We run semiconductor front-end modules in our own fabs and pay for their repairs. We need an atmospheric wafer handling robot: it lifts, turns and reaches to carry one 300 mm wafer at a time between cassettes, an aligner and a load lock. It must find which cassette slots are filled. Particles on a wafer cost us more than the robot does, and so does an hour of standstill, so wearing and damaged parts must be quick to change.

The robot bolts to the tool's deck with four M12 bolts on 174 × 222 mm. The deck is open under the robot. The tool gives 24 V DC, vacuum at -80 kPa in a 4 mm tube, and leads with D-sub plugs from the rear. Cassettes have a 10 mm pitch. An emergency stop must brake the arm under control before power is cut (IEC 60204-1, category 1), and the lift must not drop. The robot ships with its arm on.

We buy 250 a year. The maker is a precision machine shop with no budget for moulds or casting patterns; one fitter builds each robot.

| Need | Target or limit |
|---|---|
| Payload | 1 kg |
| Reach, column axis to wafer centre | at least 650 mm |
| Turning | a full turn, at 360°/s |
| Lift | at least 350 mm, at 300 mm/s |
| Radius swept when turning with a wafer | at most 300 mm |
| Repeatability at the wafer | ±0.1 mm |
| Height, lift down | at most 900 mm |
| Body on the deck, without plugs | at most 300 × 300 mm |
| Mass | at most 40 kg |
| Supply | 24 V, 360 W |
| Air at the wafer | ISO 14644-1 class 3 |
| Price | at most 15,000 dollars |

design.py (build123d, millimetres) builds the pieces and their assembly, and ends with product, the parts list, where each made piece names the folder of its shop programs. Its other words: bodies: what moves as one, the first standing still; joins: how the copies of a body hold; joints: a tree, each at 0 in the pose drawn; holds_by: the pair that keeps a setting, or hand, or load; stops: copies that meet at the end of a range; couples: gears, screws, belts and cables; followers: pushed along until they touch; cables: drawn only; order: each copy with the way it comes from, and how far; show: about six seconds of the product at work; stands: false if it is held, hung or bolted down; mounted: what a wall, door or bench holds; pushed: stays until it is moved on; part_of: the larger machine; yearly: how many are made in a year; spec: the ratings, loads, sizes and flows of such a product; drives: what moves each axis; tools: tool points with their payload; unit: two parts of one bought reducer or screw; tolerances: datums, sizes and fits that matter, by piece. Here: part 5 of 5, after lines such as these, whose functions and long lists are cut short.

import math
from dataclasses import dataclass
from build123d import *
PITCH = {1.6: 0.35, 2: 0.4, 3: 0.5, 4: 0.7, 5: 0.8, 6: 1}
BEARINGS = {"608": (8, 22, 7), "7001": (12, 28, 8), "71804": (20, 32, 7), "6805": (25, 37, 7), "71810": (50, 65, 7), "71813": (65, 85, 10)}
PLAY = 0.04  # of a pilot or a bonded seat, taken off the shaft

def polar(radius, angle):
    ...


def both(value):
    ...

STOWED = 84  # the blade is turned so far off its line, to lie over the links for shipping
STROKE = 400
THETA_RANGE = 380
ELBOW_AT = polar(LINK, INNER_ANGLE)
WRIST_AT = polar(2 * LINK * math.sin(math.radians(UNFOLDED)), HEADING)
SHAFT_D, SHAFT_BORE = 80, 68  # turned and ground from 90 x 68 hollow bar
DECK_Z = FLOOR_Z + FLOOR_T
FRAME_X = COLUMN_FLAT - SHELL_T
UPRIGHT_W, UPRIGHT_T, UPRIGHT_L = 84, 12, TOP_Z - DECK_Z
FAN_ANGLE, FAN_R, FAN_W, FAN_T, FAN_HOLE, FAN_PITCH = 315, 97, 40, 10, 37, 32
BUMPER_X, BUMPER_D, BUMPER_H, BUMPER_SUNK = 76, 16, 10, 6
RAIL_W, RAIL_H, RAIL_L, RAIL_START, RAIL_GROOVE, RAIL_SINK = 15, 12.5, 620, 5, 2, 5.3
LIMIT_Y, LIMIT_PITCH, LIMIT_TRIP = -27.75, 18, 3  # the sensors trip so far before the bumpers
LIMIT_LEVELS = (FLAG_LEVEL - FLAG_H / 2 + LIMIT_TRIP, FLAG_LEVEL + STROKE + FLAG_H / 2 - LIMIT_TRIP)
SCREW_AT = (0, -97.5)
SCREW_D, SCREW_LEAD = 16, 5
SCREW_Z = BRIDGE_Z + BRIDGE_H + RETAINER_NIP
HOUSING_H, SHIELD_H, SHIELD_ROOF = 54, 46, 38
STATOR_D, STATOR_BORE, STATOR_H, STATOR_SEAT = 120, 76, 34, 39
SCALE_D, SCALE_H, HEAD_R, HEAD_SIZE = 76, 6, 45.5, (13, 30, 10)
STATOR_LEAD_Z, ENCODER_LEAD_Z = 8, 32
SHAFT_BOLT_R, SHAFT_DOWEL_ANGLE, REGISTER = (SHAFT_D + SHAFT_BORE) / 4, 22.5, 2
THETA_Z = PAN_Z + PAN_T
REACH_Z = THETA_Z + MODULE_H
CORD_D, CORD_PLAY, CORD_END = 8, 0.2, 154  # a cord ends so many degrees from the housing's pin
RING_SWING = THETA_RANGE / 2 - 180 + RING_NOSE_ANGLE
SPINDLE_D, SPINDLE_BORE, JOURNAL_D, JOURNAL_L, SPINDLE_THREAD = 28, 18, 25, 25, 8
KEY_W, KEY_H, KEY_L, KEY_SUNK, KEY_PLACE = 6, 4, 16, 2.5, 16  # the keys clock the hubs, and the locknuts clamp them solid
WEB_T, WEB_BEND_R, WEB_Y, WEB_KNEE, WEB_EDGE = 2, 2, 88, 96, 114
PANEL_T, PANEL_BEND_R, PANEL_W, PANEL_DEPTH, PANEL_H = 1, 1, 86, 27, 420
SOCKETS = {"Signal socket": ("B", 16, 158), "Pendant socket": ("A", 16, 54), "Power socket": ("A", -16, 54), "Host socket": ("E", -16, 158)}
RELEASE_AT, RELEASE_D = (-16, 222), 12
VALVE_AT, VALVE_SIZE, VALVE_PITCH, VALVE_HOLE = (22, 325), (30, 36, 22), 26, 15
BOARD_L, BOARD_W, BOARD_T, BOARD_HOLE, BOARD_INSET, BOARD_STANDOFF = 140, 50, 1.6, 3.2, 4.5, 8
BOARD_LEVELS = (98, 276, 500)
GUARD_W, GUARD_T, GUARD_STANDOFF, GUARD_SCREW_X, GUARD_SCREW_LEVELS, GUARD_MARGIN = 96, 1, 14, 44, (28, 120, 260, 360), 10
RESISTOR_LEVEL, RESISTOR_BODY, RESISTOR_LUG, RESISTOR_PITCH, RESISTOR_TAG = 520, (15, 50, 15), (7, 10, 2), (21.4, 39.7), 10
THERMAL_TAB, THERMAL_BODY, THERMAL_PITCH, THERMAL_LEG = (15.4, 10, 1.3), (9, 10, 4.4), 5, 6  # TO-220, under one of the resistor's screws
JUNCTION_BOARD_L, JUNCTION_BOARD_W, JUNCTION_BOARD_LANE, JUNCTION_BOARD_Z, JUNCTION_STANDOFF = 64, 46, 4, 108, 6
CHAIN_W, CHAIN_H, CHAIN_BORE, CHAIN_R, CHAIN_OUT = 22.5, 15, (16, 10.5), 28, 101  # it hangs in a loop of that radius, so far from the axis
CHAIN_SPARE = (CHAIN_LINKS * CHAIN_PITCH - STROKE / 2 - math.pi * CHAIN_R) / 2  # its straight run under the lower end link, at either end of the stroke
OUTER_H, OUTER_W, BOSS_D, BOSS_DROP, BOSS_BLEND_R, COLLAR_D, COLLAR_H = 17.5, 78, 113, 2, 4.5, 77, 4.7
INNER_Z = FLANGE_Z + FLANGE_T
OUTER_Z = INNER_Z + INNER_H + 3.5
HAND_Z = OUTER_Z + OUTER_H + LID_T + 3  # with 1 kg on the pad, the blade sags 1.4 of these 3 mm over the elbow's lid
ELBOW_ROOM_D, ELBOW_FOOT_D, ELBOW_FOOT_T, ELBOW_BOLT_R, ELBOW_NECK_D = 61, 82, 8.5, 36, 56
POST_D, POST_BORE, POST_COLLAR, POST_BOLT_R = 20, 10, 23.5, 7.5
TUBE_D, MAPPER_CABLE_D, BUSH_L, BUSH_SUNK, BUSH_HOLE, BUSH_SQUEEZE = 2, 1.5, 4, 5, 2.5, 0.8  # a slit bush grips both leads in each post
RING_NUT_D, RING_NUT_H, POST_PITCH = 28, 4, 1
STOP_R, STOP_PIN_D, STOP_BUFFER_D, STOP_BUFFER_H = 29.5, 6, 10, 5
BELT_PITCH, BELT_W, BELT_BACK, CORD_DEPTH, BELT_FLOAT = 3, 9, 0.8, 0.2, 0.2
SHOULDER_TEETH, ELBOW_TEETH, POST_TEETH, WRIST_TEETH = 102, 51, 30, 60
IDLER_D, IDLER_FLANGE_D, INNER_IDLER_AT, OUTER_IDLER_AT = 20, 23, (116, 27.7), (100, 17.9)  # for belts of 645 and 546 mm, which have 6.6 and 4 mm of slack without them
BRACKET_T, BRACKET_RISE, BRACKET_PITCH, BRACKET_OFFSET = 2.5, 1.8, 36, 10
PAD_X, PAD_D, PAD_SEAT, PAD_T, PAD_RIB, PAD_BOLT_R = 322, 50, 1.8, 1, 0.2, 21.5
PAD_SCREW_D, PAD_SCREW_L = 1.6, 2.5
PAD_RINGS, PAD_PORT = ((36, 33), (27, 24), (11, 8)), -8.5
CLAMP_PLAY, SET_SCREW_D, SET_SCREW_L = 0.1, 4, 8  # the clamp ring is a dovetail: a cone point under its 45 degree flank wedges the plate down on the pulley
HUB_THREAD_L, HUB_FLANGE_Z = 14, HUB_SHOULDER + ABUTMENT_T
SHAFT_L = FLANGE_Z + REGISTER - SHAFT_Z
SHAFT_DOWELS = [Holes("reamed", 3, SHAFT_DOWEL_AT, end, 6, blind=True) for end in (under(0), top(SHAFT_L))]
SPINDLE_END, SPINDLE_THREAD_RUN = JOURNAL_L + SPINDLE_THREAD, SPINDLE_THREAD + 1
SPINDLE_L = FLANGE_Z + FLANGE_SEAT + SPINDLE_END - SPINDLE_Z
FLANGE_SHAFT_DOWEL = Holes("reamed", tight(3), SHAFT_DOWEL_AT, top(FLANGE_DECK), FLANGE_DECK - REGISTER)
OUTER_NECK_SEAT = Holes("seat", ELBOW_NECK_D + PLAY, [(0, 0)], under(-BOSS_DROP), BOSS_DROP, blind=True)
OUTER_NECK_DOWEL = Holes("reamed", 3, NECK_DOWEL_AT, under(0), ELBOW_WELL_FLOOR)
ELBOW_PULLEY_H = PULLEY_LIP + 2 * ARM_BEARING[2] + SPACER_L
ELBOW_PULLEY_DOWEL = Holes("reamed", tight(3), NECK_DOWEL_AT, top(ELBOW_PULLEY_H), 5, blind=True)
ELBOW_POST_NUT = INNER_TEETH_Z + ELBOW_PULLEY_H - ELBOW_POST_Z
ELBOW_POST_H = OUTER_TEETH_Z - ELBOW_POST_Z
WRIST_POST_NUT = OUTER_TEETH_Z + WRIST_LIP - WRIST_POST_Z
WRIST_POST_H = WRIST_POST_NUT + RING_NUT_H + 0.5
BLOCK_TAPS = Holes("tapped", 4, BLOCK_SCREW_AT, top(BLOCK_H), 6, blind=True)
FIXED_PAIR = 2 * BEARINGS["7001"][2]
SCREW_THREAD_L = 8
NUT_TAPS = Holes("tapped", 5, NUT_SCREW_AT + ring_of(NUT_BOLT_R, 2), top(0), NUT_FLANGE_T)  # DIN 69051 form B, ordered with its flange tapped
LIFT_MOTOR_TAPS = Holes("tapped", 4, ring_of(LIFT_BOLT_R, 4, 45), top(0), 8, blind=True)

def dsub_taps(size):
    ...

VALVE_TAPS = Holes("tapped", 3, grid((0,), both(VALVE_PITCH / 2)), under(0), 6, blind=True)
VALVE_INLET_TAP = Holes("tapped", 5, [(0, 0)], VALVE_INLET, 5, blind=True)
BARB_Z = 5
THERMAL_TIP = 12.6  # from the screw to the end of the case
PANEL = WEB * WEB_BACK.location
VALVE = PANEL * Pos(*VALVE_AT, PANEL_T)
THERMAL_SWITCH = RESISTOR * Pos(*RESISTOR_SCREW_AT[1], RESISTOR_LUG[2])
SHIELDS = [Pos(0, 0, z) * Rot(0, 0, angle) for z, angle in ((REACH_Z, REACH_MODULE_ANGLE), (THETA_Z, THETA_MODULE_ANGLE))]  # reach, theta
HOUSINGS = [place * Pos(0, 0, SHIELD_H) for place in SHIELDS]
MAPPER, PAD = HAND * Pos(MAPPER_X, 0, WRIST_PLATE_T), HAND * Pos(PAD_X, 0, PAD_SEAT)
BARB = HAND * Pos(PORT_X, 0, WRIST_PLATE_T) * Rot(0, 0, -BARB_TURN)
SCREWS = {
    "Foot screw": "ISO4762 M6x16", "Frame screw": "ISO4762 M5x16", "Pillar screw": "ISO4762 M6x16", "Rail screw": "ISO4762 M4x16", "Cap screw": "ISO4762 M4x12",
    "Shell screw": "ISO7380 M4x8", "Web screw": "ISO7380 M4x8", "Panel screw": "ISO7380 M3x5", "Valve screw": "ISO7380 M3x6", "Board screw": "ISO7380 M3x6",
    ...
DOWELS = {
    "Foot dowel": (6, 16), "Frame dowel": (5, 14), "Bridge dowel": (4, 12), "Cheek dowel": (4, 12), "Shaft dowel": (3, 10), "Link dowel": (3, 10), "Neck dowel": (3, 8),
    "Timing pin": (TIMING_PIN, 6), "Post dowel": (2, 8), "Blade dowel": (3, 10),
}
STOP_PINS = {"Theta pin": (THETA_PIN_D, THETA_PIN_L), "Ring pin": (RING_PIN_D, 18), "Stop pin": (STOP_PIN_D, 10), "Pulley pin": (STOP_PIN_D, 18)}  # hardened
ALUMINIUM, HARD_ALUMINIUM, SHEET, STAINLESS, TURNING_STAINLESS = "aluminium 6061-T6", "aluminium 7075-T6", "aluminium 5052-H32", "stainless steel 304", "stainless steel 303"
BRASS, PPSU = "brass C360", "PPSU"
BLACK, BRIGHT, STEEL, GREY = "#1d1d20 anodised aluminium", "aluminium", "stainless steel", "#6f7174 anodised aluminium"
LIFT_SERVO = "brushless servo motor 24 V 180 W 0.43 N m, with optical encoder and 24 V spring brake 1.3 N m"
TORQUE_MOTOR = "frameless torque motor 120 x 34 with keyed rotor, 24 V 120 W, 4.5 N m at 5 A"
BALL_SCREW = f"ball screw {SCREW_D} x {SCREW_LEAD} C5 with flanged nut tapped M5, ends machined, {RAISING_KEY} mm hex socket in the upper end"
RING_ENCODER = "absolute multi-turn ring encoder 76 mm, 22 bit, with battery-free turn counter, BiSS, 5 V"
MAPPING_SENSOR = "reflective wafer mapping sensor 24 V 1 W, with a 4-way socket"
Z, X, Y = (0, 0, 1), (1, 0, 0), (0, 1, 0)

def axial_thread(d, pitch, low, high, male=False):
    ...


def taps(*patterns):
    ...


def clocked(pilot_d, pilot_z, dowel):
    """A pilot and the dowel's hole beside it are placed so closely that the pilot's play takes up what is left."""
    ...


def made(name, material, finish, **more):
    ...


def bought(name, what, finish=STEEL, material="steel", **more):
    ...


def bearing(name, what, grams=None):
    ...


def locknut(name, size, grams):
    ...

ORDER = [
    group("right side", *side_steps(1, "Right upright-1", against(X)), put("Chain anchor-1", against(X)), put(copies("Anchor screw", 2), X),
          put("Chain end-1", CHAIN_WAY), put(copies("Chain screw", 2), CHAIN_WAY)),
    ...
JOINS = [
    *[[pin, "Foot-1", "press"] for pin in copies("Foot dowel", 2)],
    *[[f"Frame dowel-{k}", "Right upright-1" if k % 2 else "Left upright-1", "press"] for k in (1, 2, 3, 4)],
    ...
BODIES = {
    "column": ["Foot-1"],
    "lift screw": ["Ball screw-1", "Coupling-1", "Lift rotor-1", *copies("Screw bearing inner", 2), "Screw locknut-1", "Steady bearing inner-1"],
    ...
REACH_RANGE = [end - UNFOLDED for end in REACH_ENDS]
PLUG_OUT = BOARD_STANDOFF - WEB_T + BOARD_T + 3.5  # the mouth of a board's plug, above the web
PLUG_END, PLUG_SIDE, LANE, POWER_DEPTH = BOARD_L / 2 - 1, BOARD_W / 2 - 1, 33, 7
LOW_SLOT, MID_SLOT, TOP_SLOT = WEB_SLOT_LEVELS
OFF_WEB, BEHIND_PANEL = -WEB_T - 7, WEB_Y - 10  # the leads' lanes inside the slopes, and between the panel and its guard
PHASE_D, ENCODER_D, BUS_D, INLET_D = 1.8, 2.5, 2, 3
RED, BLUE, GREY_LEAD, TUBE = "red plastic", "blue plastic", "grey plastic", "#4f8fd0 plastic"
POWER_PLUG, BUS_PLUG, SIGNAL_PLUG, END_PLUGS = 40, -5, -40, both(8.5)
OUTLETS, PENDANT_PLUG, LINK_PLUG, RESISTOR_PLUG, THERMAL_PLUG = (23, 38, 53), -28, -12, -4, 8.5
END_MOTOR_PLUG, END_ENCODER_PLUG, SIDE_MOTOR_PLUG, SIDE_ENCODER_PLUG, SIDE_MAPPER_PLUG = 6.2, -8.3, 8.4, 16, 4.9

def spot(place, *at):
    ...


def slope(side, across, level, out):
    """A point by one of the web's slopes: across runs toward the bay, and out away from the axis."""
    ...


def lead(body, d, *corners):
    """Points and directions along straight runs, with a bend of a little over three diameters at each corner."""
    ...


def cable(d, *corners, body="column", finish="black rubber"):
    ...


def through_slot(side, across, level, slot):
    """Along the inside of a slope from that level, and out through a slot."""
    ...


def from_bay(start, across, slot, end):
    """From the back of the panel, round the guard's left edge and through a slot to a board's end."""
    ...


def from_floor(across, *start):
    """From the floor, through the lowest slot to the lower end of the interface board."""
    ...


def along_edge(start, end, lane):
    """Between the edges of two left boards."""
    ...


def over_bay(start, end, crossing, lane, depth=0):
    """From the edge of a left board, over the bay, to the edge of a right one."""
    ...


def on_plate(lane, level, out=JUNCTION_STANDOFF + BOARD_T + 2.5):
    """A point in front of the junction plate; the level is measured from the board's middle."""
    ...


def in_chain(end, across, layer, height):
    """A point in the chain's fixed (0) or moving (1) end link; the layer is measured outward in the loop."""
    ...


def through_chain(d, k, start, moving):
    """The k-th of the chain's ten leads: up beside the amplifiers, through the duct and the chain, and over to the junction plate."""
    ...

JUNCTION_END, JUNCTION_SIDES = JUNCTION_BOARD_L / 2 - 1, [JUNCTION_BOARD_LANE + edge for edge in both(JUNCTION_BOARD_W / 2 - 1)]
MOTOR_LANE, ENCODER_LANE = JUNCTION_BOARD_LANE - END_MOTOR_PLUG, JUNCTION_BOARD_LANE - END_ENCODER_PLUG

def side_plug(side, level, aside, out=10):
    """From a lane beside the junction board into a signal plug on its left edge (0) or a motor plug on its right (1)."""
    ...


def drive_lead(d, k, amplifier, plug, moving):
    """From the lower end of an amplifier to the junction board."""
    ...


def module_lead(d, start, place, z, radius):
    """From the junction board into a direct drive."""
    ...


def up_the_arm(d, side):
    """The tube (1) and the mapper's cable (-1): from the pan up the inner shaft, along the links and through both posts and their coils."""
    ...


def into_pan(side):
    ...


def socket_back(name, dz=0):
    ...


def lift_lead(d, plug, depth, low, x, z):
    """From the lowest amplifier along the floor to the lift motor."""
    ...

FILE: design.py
def resistor_lead(pole):
    tag, y = DECK_Z + RESISTOR_LEVEL + pole * (RESISTOR_BODY[1] / 2 + RESISTOR_TAG - 2), WEB_Y + RESISTOR_BODY[2] / 2
    start = [slope(-1, RESISTOR_PLUG - 1.5 * pole, level, PLUG_OUT) for level in (POWER + PLUG_END, TOP_SLOT + 20)]
    return cable(BUS_D, *start, slope(-1, 30, PANEL_H + 2 * pole, PLUG_OUT + 5), (-20 - 2 * pole, y, DECK_Z + PANEL_H + 50), (-20 - 2 * pole, y, tag), (-1, y, tag))


def thermal_lead(pole):
    leg, lane = (THERMAL_TIP + THERMAL_LEG - 1, pole * THERMAL_PITCH / 2, THERMAL_BODY[2] / 2), THERMAL_TIP + THERMAL_LEG + 8 + pole
    start = [slope(-1, THERMAL_PLUG + 0.6 * pole, level, PLUG_OUT) for level in (POWER + PLUG_END, TOP_SLOT + 12)]
    return cable(1, *start, slope(-1, 28, PANEL_H + 4 + pole, PLUG_OUT + 9), spot(THERMAL_SWITCH, lane, -60, leg[2]), spot(THERMAL_SWITCH, lane, *leg[1:]), spot(THERMAL_SWITCH, *leg))


INTERFACE, POWER, PROCESSOR = BOARD_LEVELS
FLOOR_LANE, MOTOR_Y, COIL_EXIT = 88.5, SCREW_AT[1] + 17, -20
PHASES = (-1, 0, 1)
CABLES = [
    # Panel to boards
    *[cable(INLET_D, *from_bay(socket_back("Power socket", dz), across, MID_SLOT, POWER - PLUG_END + POWER_DEPTH), finish=colour) for dz, across, colour in ((-7, 11, RED), (0, 6, BLUE))],
    cable(2, *from_bay(socket_back("Host socket"), 14.5, TOP_SLOT - 4, PROCESSOR - PLUG_END), finish=GREY_LEAD),
    cable(2.5, *from_bay(socket_back("Pendant socket", 8), -14, TOP_SLOT - 4, PROCESSOR - PLUG_END), finish=GREY_LEAD),
    cable(2, *from_bay(socket_back("Signal socket", 8), END_PLUGS[0], MID_SLOT + 3, POWER - PLUG_END), finish=GREY_LEAD),
    cable(2, *from_bay(socket_back("Pendant socket", 12), 2, MID_SLOT + 4, 0)[:-1], *along_edge(MID_SLOT + 4, POWER + PENDANT_PLUG, LANE - 2)[1:], finish=GREY_LEAD),
    cable(1.5, *from_bay(spot(PANEL, RELEASE_AT[0] + 5, RELEASE_AT[1], -10), -5, MID_SLOT - 3, INTERFACE + PLUG_END)),
    cable(1.5, spot(VALVE, 0, 5, 0), *from_bay(spot(VALVE, 0, 5, -11), -2, MID_SLOT - 3, INTERFACE + PLUG_END)),
    # Between the boards
    cable(1, *along_edge(INTERFACE + BUS_PLUG, PROCESSOR + SIGNAL_PLUG, LANE - 4), finish=GREY_LEAD),
    cable(1, *along_edge(INTERFACE + POWER_PLUG, POWER + LINK_PLUG, LANE - 5.5), finish=GREY_LEAD),
    *[cable(BUS_D, *over_bay(POWER + outlet + 2.5 * pole, level + POWER_PLUG - 2.5 * pole, 428 + 5 * k + 1.2 * pole, LANE + 1.1 * pole + 4.4 * k + 1, POWER_DEPTH), finish=colour)
      for k, (outlet, level) in enumerate(zip(OUTLETS, BOARD_LEVELS)) for pole, colour in ((1, RED), (-1, BLUE))],
    *[cable(1, *over_bay(PROCESSOR + POWER_PLUG + 3 * (k - 1), level + BUS_PLUG, 450 + 4 * k, LANE - 2.5 + 0.1 * k), finish=GREY_LEAD) for k, level in enumerate(BOARD_LEVELS)],
    *[resistor_lead(pole) for pole in both(1)], *[thermal_lead(pole) for pole in both(1)],
    # Lift motor, encoder, brake, fan and limit sensors
    *[lift_lead(BUS_D, END_PLUGS[0] + 3.5 * k, POWER_DEPTH, 35 + 2.2 * k, 19.7, 50 + 2.2 * k) for k in PHASES], lift_lead(ENCODER_D, END_PLUGS[1], 0, 41, 17, 40),
    *[cable(1.2, *from_floor(across, (-14, MOTOR_Y, z), (-46, MOTOR_Y, z), (-FLOOR_LANE, -32, z), (-FLOOR_LANE, 25, z)), finish=colour) for across, z, colour in ((-13.5, 26, RED), (-12, 27.5, BLUE))],
    *[cable(1.2, *from_floor(across, (*polar(FAN_R - 12, FAN_ANGLE + 13.5), z), (FLOOR_LANE, -30, z), (FLOOR_LANE, 26, z), (36, 78, z), (-36, 78, z)), finish=colour) for across, z, colour in ((-4, 27, RED), (-2.5, 28.5, BLUE))],
    *[cable(1.5, *from_floor(across, (1.5 - FRAME_X + UPRIGHT_T, LIMIT_Y - 10, z), (-100, -y, z), (-100, -y, low), (-FLOOR_LANE, -22, low), (-FLOOR_LANE, 25, low)))
      for z, y, low, across in ((LIMIT_LEVELS[0], 46, 31, -10), (LIMIT_LEVELS[1], 49, 34, -7))],
    {"d": CHAIN_H, "finish": "black plastic", "through": [point for end, body, heights in ((0, "column", (0, -CHAIN_SPARE)), (1, "carriage", (-CHAIN_SPARE, 0)))
                                                          for point in lead(body, CHAIN_H, *[in_chain(end, 0, 0, height) for height in heights])]},
    # Amplifiers to junction board, and on to the direct drives
    *[drive_lead(PHASE_D, 1 + k, 1, END_PLUGS[0] + 3.5 * k, side_plug(1, -SIDE_MOTOR_PLUG + 3.5 * k, 8 - 2 * k, 12.5)) for k in PHASES],
    *[drive_lead(PHASE_D, 4 + k, 2, END_PLUGS[0] + 3.5 * k, [on_plate(MOTOR_LANE + 3.5 * k, JUNCTION_END - POWER_DEPTH)]) for k in PHASES],
    *[drive_lead(ENCODER_D, k, amplifier, END_PLUGS[1], side_plug(0, end * SIDE_ENCODER_PLUG, -8.2, out)) for k, amplifier, end, out in ((8, 1, -1, 8.5), (9, 2, 1, 11.2))],
    *[module_lead(PHASE_D, [*side_plug(1, SIDE_MOTOR_PLUG + 3.5 * k, 8 - 2 * k)[::-1], on_plate(JUNCTION_SIDES[1] + 8 - 2 * k, 45)], HOUSINGS[0] * Pos(0, -2 * k), STATOR_LEAD_Z, STATOR_D / 2 - 1) for k in PHASES],
    *[module_lead(PHASE_D, [on_plate(MOTOR_LANE + 3.5 * k, POWER_DEPTH - JUNCTION_END)], HOUSINGS[1] * Pos(0, 2 * k), STATOR_LEAD_Z, STATOR_D / 2 - 1) for k in PHASES],
    *[module_lead(2, [on_plate(ENCODER_LANE, end * JUNCTION_END)], place, ENCODER_LEAD_Z, HEAD_R + HEAD_SIZE[0] / 2) for place, end in zip(SHIELDS, (1, -1))],
    # The mapper's cable is parted at the junction board; its 4-way plugs pass the posts' bores
    {"d": MAPPER_CABLE_D, "finish": "black rubber", "through": through_chain(MAPPER_CABLE_D, 7, [
        slope(-1, END_PLUGS[1], INTERFACE + PLUG_END, PLUG_OUT), *through_slot(-1, END_PLUGS[1], 0, MID_SLOT - 4)[:0:-1],
        *[Vector(side * (GUARD_W / 2 + 2), BEHIND_PANEL - 1.5, DECK_Z + MID_SLOT + 2) for side in both(1)], *through_slot(1, END_PLUGS[1], 0, MID_SLOT)[1:],
    ], side_plug(0, SIDE_MAPPER_PLUG, -6.5, 13.6))},
    {"d": MAPPER_CABLE_D, "finish": "black rubber", "through": lead("carriage", MAPPER_CABLE_D, *side_plug(0, -SIDE_MAPPER_PLUG, -6.5, 13.6)[::-1], on_plate(JUNCTION_SIDES[0] - 6.5, -45, 13.6), *into_pan(-1))
        + up_the_arm(MAPPER_CABLE_D, -1)},
    # Vacuum tube, polyurethane 2 x 1.2
    {"d": TUBE_D, "finish": TUBE, "through": through_chain(TUBE_D, 6, [
        spot(VALVE, 0, 0, -4), spot(VALVE, 0, 0, -11.5), Vector(GUARD_W / 2 + 2, BEHIND_PANEL, VALVE.position.Z), *through_slot(1, END_PLUGS[1], VALVE_AT[1], TOP_SLOT),
    ], into_pan(1)) + up_the_arm(TUBE_D, 1)},
]

product = {
    "name": "Atmospheric wafer handling robot",
    "yearly": 250,
    "part_of": "semiconductor front-end module",
    "pieces": {
        **{k: v for name in ("Foot", "Cap", "Inner link", "Outer link", "Wrist plate", "Wrist cover", "Blade") for k, v in made(name, ALUMINIUM, BLACK).items()},
        **{k: v for name in ("Floor plate", "Top plate", "Right upright", "Left upright", "Pillar", "Motor plate", "Bearing bridge", "Yoke", "Cheek", "Cable pan", "Motor housing", "End shield", "Shaft flange", "Chain bracket", "Chain anchor") for k, v in made(name, ALUMINIUM, BRIGHT).items()},
        **{k: v for name in ("Shoulder pulley", "Elbow pulley", "Post pulley", "Wrist pulley", "Coil tray") for k, v in made(name, ALUMINIUM, GREY).items()},
        **{k: v for name in ("Shoulder lid", "Elbow lid") for k, v in made(name, ALUMINIUM, "#e6e7e9 anodised aluminium").items()},
        **{k: v for name in ("Front shell", "Rear shell") for k, v in made(name, SHEET, "#222225 paint").items()},
        **{k: v for name in ("Inner cover", "Outer cover") for k, v in made(name, SHEET, BLACK).items()},
        **{k: v for name in ("Rear web", "Junction plate", "Lead guard") for k, v in made(name, SHEET, BRIGHT).items()},
        **{k: v for name in ("Connector panel", "Bearing retainer", "Limit flag", "Foil strip", "Abutment ring") for k, v in made(name, STAINLESS, STEEL).items()},
        **{k: v for name in ("Inner spacer", "Outer spacer", "Preload spacer", "Clamp ring") for k, v in made(name, TURNING_STAINLESS, STEEL).items()},
        **{k: v for name in ("Amplifier board", "Processor board", "Interface board", "Power board", "Junction board") for k, v in made(name, "FR4", "green").items()},
        **made("Outer shaft", STAINLESS, "polished stainless steel"),
        **made("Shoulder flange", TURNING_STAINLESS, "polished stainless steel"),
        **made("Inner shaft", STAINLESS, STEEL, threads=[axial_thread(JOURNAL_D, 1.5, z, z + SPINDLE_THREAD_RUN, True) for z in (0, SPINDLE_L - SPINDLE_THREAD_RUN)]),
        **made("Rotor hub", HARD_ALUMINIUM, BRIGHT, threads=[axial_thread(BEARINGS["71810"][0], 1.5, 0, HUB_THREAD_L, True)]),
        **made("Elbow post", TURNING_STAINLESS, STEEL, threads=[axial_thread(POST_D, POST_PITCH, ELBOW_POST_NUT - 1, ELBOW_POST_H, True)]),
        **made("Wrist post", TURNING_STAINLESS, STEEL, threads=[axial_thread(POST_D, POST_PITCH, WRIST_POST_NUT - 1, WRIST_POST_H, True)]),
        **made("Ring nut", BRASS, "brass", threads=[axial_thread(POST_D, POST_PITCH, 0, RING_NUT_H)]),
        **made("Blade clamp", STAINLESS, "blackened steel"),
        **made("Stop ring", HARD_ALUMINIUM, GREY), **made("Idler bracket", HARD_ALUMINIUM, BRIGHT),
        **made("Vacuum pad", PPSU, "#8a5a22 plastic"),

        **{name: {"bought": what, "finish": STEEL} for name, what in SCREWS.items()},
        **{name: {"bought": f"ISO2338 {d}x{length}"} for name, (d, length) in DOWELS.items()},
        **{k: v for name, (d, length) in STOP_PINS.items() for k, v in bought(name, f"hardened dowel pin ISO 8734, {d} x {length}", grams=round(0.006 * d * d * length, 1)).items()},
        "Guard standoff": {"bought": f"STANDOFF M3x{GUARD_STANDOFF}"},
        "Resistor nut": {"bought": "CLINCH M3"},
        **bought("Stop buffer", f"urethane sleeve {STOP_PIN_D} x {STOP_BUFFER_D} x {STOP_BUFFER_H}, 90 Shore A", "black rubber", "rubber", grams=0.3),
        **bought("Stop cord", f"round urethane cord {CORD_D} mm, 95 Shore A, cut to 125 mm", "#d9772b rubber", "rubber", grams=7.5),
        **bought("Lead bush", f"slit two-hole sealing insert for a {POST_BORE} mm bore, {BUSH_L} mm long, TPE", "black rubber", "rubber", grams=0.3),
        **bought("Hand set screw", f"cone-point set screw ISO 4027 M{SET_SCREW_D} x {SET_SCREW_L}, stainless", grams=0.5, threads=[axial_thread(SET_SCREW_D, PITCH[SET_SCREW_D], SET_SCREW_D / 2 - SET_SCREW_L, 0, True)]),
        **bought("Thermal switch", "bimetal thermal switch in a TO-220 case, opens at 110 C, 48 V 0.5 A", "black plastic", "plastic", grams=2),
        **bought("Chain end", "end link of a cleanroom energy chain, 16 x 10.5 inside, bend radius 28", "black plastic", "plastic", grams=4),
        **bought("Braking resistor", "aluminium-housed resistor 6.8 ohm 50 W", "brass", "aluminium", grams=32),
        "Web standoff": {"bought": f"STANDOFF M3x{BOARD_STANDOFF}"},
        "Junction standoff": {"bought": f"STANDOFF M3x{JUNCTION_STANDOFF}"},
        "Panel nut": {"bought": "CLINCH M3"},
        **bought("Pad screw", "slotted countersunk screw ISO 2009 M1.6 x 2.5, stainless", grams=0.05, threads=[axial_thread(PAD_SCREW_D, PITCH[PAD_SCREW_D], -PAD_SCREW_L, -PAD_T, True)]),
        **bought("Grommet", "oval grommet 34 x 14 for 2 mm sheet, NBR", "black rubber", "rubber", grams=1.5),
        **bought("Cable clip", "self-adhesive cable clip 10 x 11", "white plastic", "plastic", grams=0.4),
        "Bumper": {"bought": f"FOOT {BUMPER_D}x{BUMPER_H}"},
        "Port seal": {"bought": "ORING 4x1"},
        **bearing("Arm bearing", "angular-contact ball bearing 71804, 20 x 32 x 7, 25 deg, of a matched back-to-back pair", 18),
        **bearing("Shoulder bearing", "BEARING 6805"), **bearing("Steady bearing", "BEARING 608"),
        **bearing("Screw bearing", "angular-contact ball bearing 7001, 12 x 28 x 8", 22),
        **bearing("Upper bearing", "angular-contact ball bearing 71813 P4, 65 x 85 x 10, 25 deg", 126),
        **bearing("Lower bearing", "angular-contact ball bearing 71810 P4, 50 x 65 x 7, 25 deg", 52),
        **locknut("Screw locknut", "KM1", 7), **locknut("Shaft locknut", "KM5", 28), **locknut("Hub locknut", "KM10", 140),
        **{k: v for name in ("Key", "Rotor key") for k, v in bought(name, f"parallel key {KEY_W} x {KEY_H} x {KEY_L}, DIN 6885-3", grams=3).items()},
        **bought("Rail", f"linear guide rail size 15 x {RAIL_L}", grams=775),
        **bought("Guide block", "linear guide ball block size 15", grams=150, threads=taps(BLOCK_TAPS)),
        **bought("Ball screw", BALL_SCREW, grams=680, threads=[axial_thread(BEARINGS["7001"][0], 1, -FIXED_PAIR - SCREW_THREAD_L, 1 - FIXED_PAIR, True)]),
        **bought("Ball nut", BALL_SCREW, grams=190, threads=taps(NUT_TAPS)),
        **bought("Coupling", "bellows coupling 25 x 30 with clamp hubs, bores 8 and 10, 2 N m", BRIGHT, "aluminium", grams=28),
        **bought("Lift motor", LIFT_SERVO, "black paint", grams=640, threads=taps(LIFT_MOTOR_TAPS)),
        **bought("Lift rotor", LIFT_SERVO, grams=180),
        **bought("Lift encoder", LIFT_SERVO, "grey plastic", "plastic", grams=25),
        **bought("Lift brake", LIFT_SERVO, "zinc steel", grams=190),
        **bought("Stator", TORQUE_MOTOR, "copper", grams=950),
        **bought("Rotor", TORQUE_MOTOR, "nickel", grams=300),
        **bought("Encoder ring", RING_ENCODER, grams=85),
        **bought("Encoder head", RING_ENCODER, "black plastic", "plastic", grams=12),
        **bought("Limit sensor", "slotted optical sensor 24 V", "black plastic", "plastic", grams=3),
        **bought("Fan", "fan 40 x 10, 24 V 1.5 W", "black plastic", "plastic", grams=16),
        **{k: v for name, what in (("Signal socket", "DB-25 socket"), ("Pendant socket", "DA-15 socket"), ("Power socket", "DA-3W3 power plug with right-angle contacts, 24 V 40 A"), ("Host socket", "DE-9 socket"))
           for k, v in bought(name, f"D-sub {what}", "brass", grams=12, threads=taps(dsub_taps(SOCKETS[name][0]))).items()},
        **bought("Jack screw", "D-sub jack screw M3", "nickel", "brass", grams=1, threads=[axial_thread(3, 0.5, -5, 0, True)]),
        **bought("Brake release", "push button 12 mm, momentary, 24 V 2 A", grams=9, threads=[axial_thread(RELEASE_D, 0.75, -10, 0, True)]),
        **bought("Button nut", "panel nut M12x0.75", "nickel", "brass", grams=1, threads=[axial_thread(RELEASE_D, 0.75, -2.5, 0)]),
        # The valve's orifice is the narrowest place of the way, so its switch sees a deep vacuum only while a wafer shuts the pad
        **bought("Vacuum valve", "3/2 vacuum solenoid valve 24 V 1 W, 0.6 mm orifice, with vacuum switch on its outlet set to -55 kPa", "#ddd8bd plastic", "plastic", grams=45, threads=taps(VALVE_TAPS, VALVE_INLET_TAP)),
        **bought("Vacuum inlet", "push-in fitting M5 for 4 mm tube", "brass", "brass", grams=6, threads=[axial_thread(5, 0.8, -4, 0, True)]),
        **bought("Barb elbow", "barbed elbow M3 with sealing washer, for 2 mm tube", "nickel", "brass", grams=1, threads=[axial_thread(3, 0.5, -3, 0, True)]),
        **bought("Mapper", MAPPING_SENSOR, "black plastic", "plastic", grams=20),
        **bought("Mapper lens", MAPPING_SENSOR, "#e2551c plastic", "plastic", grams=0.1),
        **bought("Mapper eye", MAPPING_SENSOR, "#b9bcb8 plastic", "plastic", grams=0.1),
        **{k: v for name, length, grams in (("Inner belt", 645, 15), ("Outer belt", 546, 13))
           for k, v in bought(name, f"timing belt {BELT_W} AT3/{length}, polyurethane with high-strength steel cords, 530 N working pull", "black rubber", "rubber", grams=grams).items()},
        **{k: v for name in ("Inner idler", "Outer idler")
           for k, v in bought(name, f"flanged idler roller {IDLER_D} mm on M3 stud, for {BELT_W} mm belt", grams=17, threads=[axial_thread(3, 0.5, -BRACKET_T, 0, True)]).items()},
    },
    "bodies": BODIES,
    "joins": JOINS,

    "tolerances": {
        "Elbow pulley": clocked(ELBOW_NECK_D, ELBOW_PULLEY_H - BOSS_DROP / 2, ELBOW_PULLEY_DOWEL), "Outer link": clocked(OUTER_NECK_SEAT.d, -BOSS_DROP / 2, OUTER_NECK_DOWEL),
        "Outer shaft": clocked(SHAFT_D - PLAY, SHAFT_L - REGISTER / 2, SHAFT_DOWELS[1]), "Shoulder flange": clocked(SHAFT_D, REGISTER / 2, FLANGE_SHAFT_DOWEL),
        # The post pulley's two dowels carry the wrist's torque without play, so their holes are reamed through pulley and post, which stay a pair.
        "together": [["Post pulley", "Elbow post"]],
    },
    "joints": [
        {"name": "lift", "type": "slide", "on": "column", "moves": "carriage", "at": [0, 0, REACH_Z], "axis": Z, "range": [0, STROKE]},
        {"name": "lift screw", "type": "hinge", "on": "column", "moves": "lift screw", "at": [*SCREW_AT, SCREW_Z], "axis": Z},
        {"name": "theta", "type": "hinge", "on": "carriage", "moves": "theta shaft", "at": [0, 0, THETA_Z + SHIELD_H], "axis": Z, "range": both(THETA_RANGE / 2)},
        {"name": "stop ring", "type": "hinge", "on": "carriage", "moves": "stop ring", "at": [0, 0, REACH_Z + REGISTER], "axis": Z, "range": both(RING_SWING)},
        {"name": "reach", "type": "hinge", "on": "theta shaft", "moves": "inner link", "at": [0, 0, INNER_Z], "axis": Z, "range": REACH_RANGE},
        {"name": "elbow", "type": "hinge", "on": "inner link", "moves": "outer link", "at": [*ELBOW_AT, OUTER_Z], "axis": Z, "range": [-2 * end for end in reversed(REACH_RANGE)]},
        {"name": "wrist", "type": "hinge", "on": "outer link", "moves": "wrist", "at": [*WRIST_AT, HAND_Z], "axis": Z, "range": REACH_RANGE},
        # Not an axis: with its set screw slackened through the cover, the hand is turned from the shipping pose to its timing pin. Tightened, the dovetail holds 25 N m.
        # At each start the mapper must find a taught edge of the tool before the arm may reach out, so a hand that is off its pin is found.
        {"name": "blade clamp", "type": "hinge", "on": "wrist", "moves": "hand", "at": [*WRIST_AT, HAND_Z], "axis": Z, "range": [0, STOWED], "holds_by": ["Clamp ring-1", "Hand set screw-1"]},
    ],
    "drives": [
        # 0.43 N m rated (9 A) and 0.72 N m at the amplifier's limit (15 A) on a 5 mm lead, at 90% efficiency; 3600 rpm. Holding the lift takes 3.7 A.
        # Downward the amplifier gives the rated 9 A at most, to spare the bearing retainer.
        {"joint": "lift", "by": ["Lift motor-1", "Lift rotor-1"], "rated": 480, "peak": 810, "speed": 300, "brake": True},
        # Their peak puts 471 N in the outer belt and 277 N in the inner one; in teaching, the amplifiers give the rated torque at most.
        # Only a load declared as a wafer may turn at 360 degrees a second with the arm out.
        {"joint": "theta", "by": ["Stator-2", "Rotor-2"], "rated": 4.5, "peak": 13.5, "speed": 360},
        {"joint": "reach", "by": ["Stator-1", "Rotor-1"], "rated": 4.5, "peak": 13.5, "speed": 240, "with": "theta"},
    ],
    "couples": [
        {"follows": "lift screw", "drive": "lift", "ratio": -360 / SCREW_LEAD, "between": ["Ball screw-1", "Ball nut-1"], "unit": True},
        {"follows": "elbow", "drive": "reach", "ratio": -SHOULDER_TEETH / ELBOW_TEETH, "between": ["Elbow pulley-1", "Shoulder pulley-1"], "belt": "Inner belt-1"},
        {"follows": "wrist", "drive": "elbow", "ratio": -POST_TEETH / WRIST_TEETH, "between": ["Wrist pulley-1", "Post pulley-1"], "belt": "Outer belt-1"},
    ],
    "followers": [{"joint": "stop ring", "between": ["Stop ring-1", "Theta pin-1"], "pushed": True}],
    "stops": [
        *[{"joint": "stop ring", "at": end, "between": [f"Stop cord-{k}", "Ring pin-1"]} for k, end in enumerate(both(RING_SWING), 1)],
        {"joint": "lift", "at": 0, "between": ["Cable pan-1", "Bumper-1"]}, {"joint": "lift", "at": STROKE, "between": ["Yoke-1", "Bumper-3"]},
        {"joint": "reach", "at": REACH_RANGE[0], "between": ["Pulley pin-1", "Stop buffer-1"]}, {"joint": "reach", "at": REACH_RANGE[1], "between": ["Pulley pin-1", "Stop buffer-2"]},
        *[{"joint": "blade clamp", "at": end, "between": ["Wrist plate-1", "Timing pin-1"]} for end in (0, STOWED)],
    ],
    # With the blade set to its timing pin, the pad's centre reaches 725 mm from the column's axis.
    "tools": [{"on": "Vacuum pad-1", "at": list((PAD * Pos(0, 0, PAD_T + PAD_RIB)).position), "payload_kg": 1}],
    # Rails: 24 V 15 A from the power socket to the power board, in 2.5 mm2. There it splits into the motor bus (24 V, fused 15 A, behind a diode and both stop relays)
    #   and three rails of 24 V, fused 1 A: logic (each board makes its own 5 V and 3.3 V from it), field (brake, fan, valve, sensors) and the stop loops.
    # Amplifiers: each has its own outlet, 10 A fuse and pair of 1 mm2 wires. Each gives 15 A for a second at most and trips at 20 A; the processor keeps the bus under 12 A.
    #   Each has a relay whose resting contacts short its motor whenever it is disabled or without supply.
    # Lift motor (9 A, 15 A peak): amplifier 1, three wires of 1 mm2 along the floor; its encoder: amplifier 1, the cable beside them.
    # Theta and reach motors (5 A, 15 A peak): amplifiers 2 and 3, three high-flex wires of 0.75 mm2 each through the energy chain and the junction board,
    #   with 15 A plugs; their encoders, which count turns without power: the same amplifiers, on the same way. The chain's radius is 11 lead diameters or more.
    # Braking: the sinking lift gives back up to 60 W. Above 28.8 V the power board's chopper switches the bus onto the braking resistor, which takes 120 W.
    #   The thermal switch on its lug, on a pair of wires, lies in the feed of both stop loops: if the resistor stays on, the relays drop.
    #   A switch of the same type, clamped to the supply diode on the power board, lies in series with it: if the diode overheats, the relays drop.
    # Brake (0.4 A), fan (0.06 A) and valve (0.04 A): low-side switches of the interface board, a pair of wires each. The release button bypasses the brake's switch,
    #   so it needs the supply; the windings are then shorted, and the lift sinks at 30 mm/s. Without supply, a hex key raises the lift through the cap.
    # Limit sensors, vacuum switch and mapper: inputs of the interface board; the mapper's cable runs with the vacuum tube through shaft, links and posts.
    #   At the elbow and the wrist both lie in coils and bend, by 0.6% either way at their skin; only in the 700 mm of the shaft do they twist.
    # Stop: two loops, each through the signal socket and the pendant's stop and enabling contacts (or its shorting plug) to the coil of its own relay.
    #   The bus is charged through resistors before they close, and the processor starts only if the point between them is dead, so a welded contact is found.
    # Host and pendant: RS-232 ports of the processor board, which drives the amplifiers over RS-485 ribbons.
    "cables": CABLES,
    "order": ORDER,
    "stands": False,
    "mounted": ["Foot-1"],
    "show": [
        {"move": {"blade clamp": STOWED}, "seconds": 0.5},
        {"move": {"lift": 60, "theta": -80, "reach": -55}, "seconds": 0.8},
        {"move": {"reach": 60}, "seconds": 1}, {"move": {"lift": 75}, "seconds": 0.3}, {"move": {"reach": -55}, "seconds": 1},
        {"move": {"theta": 110, "lift": 390}, "seconds": 1.4},
        {"move": {"reach": 60}, "seconds": 1}, {"move": {"lift": 375}, "seconds": 0.3}, {"move": {"reach": -55}, "seconds": 0.8},
    ],
    "spec": {
        "grams": 37000, "volts": 24, "watts": 360,
        "flows": [{"of": "air", "bar": 0.8, "in": list(spot(PAD, PAD_PORT, 0, PAD_T / 2)), "out": list(spot(BARB, -6, 0, BARB_Z)), "bore": 0.5}],
    },
}
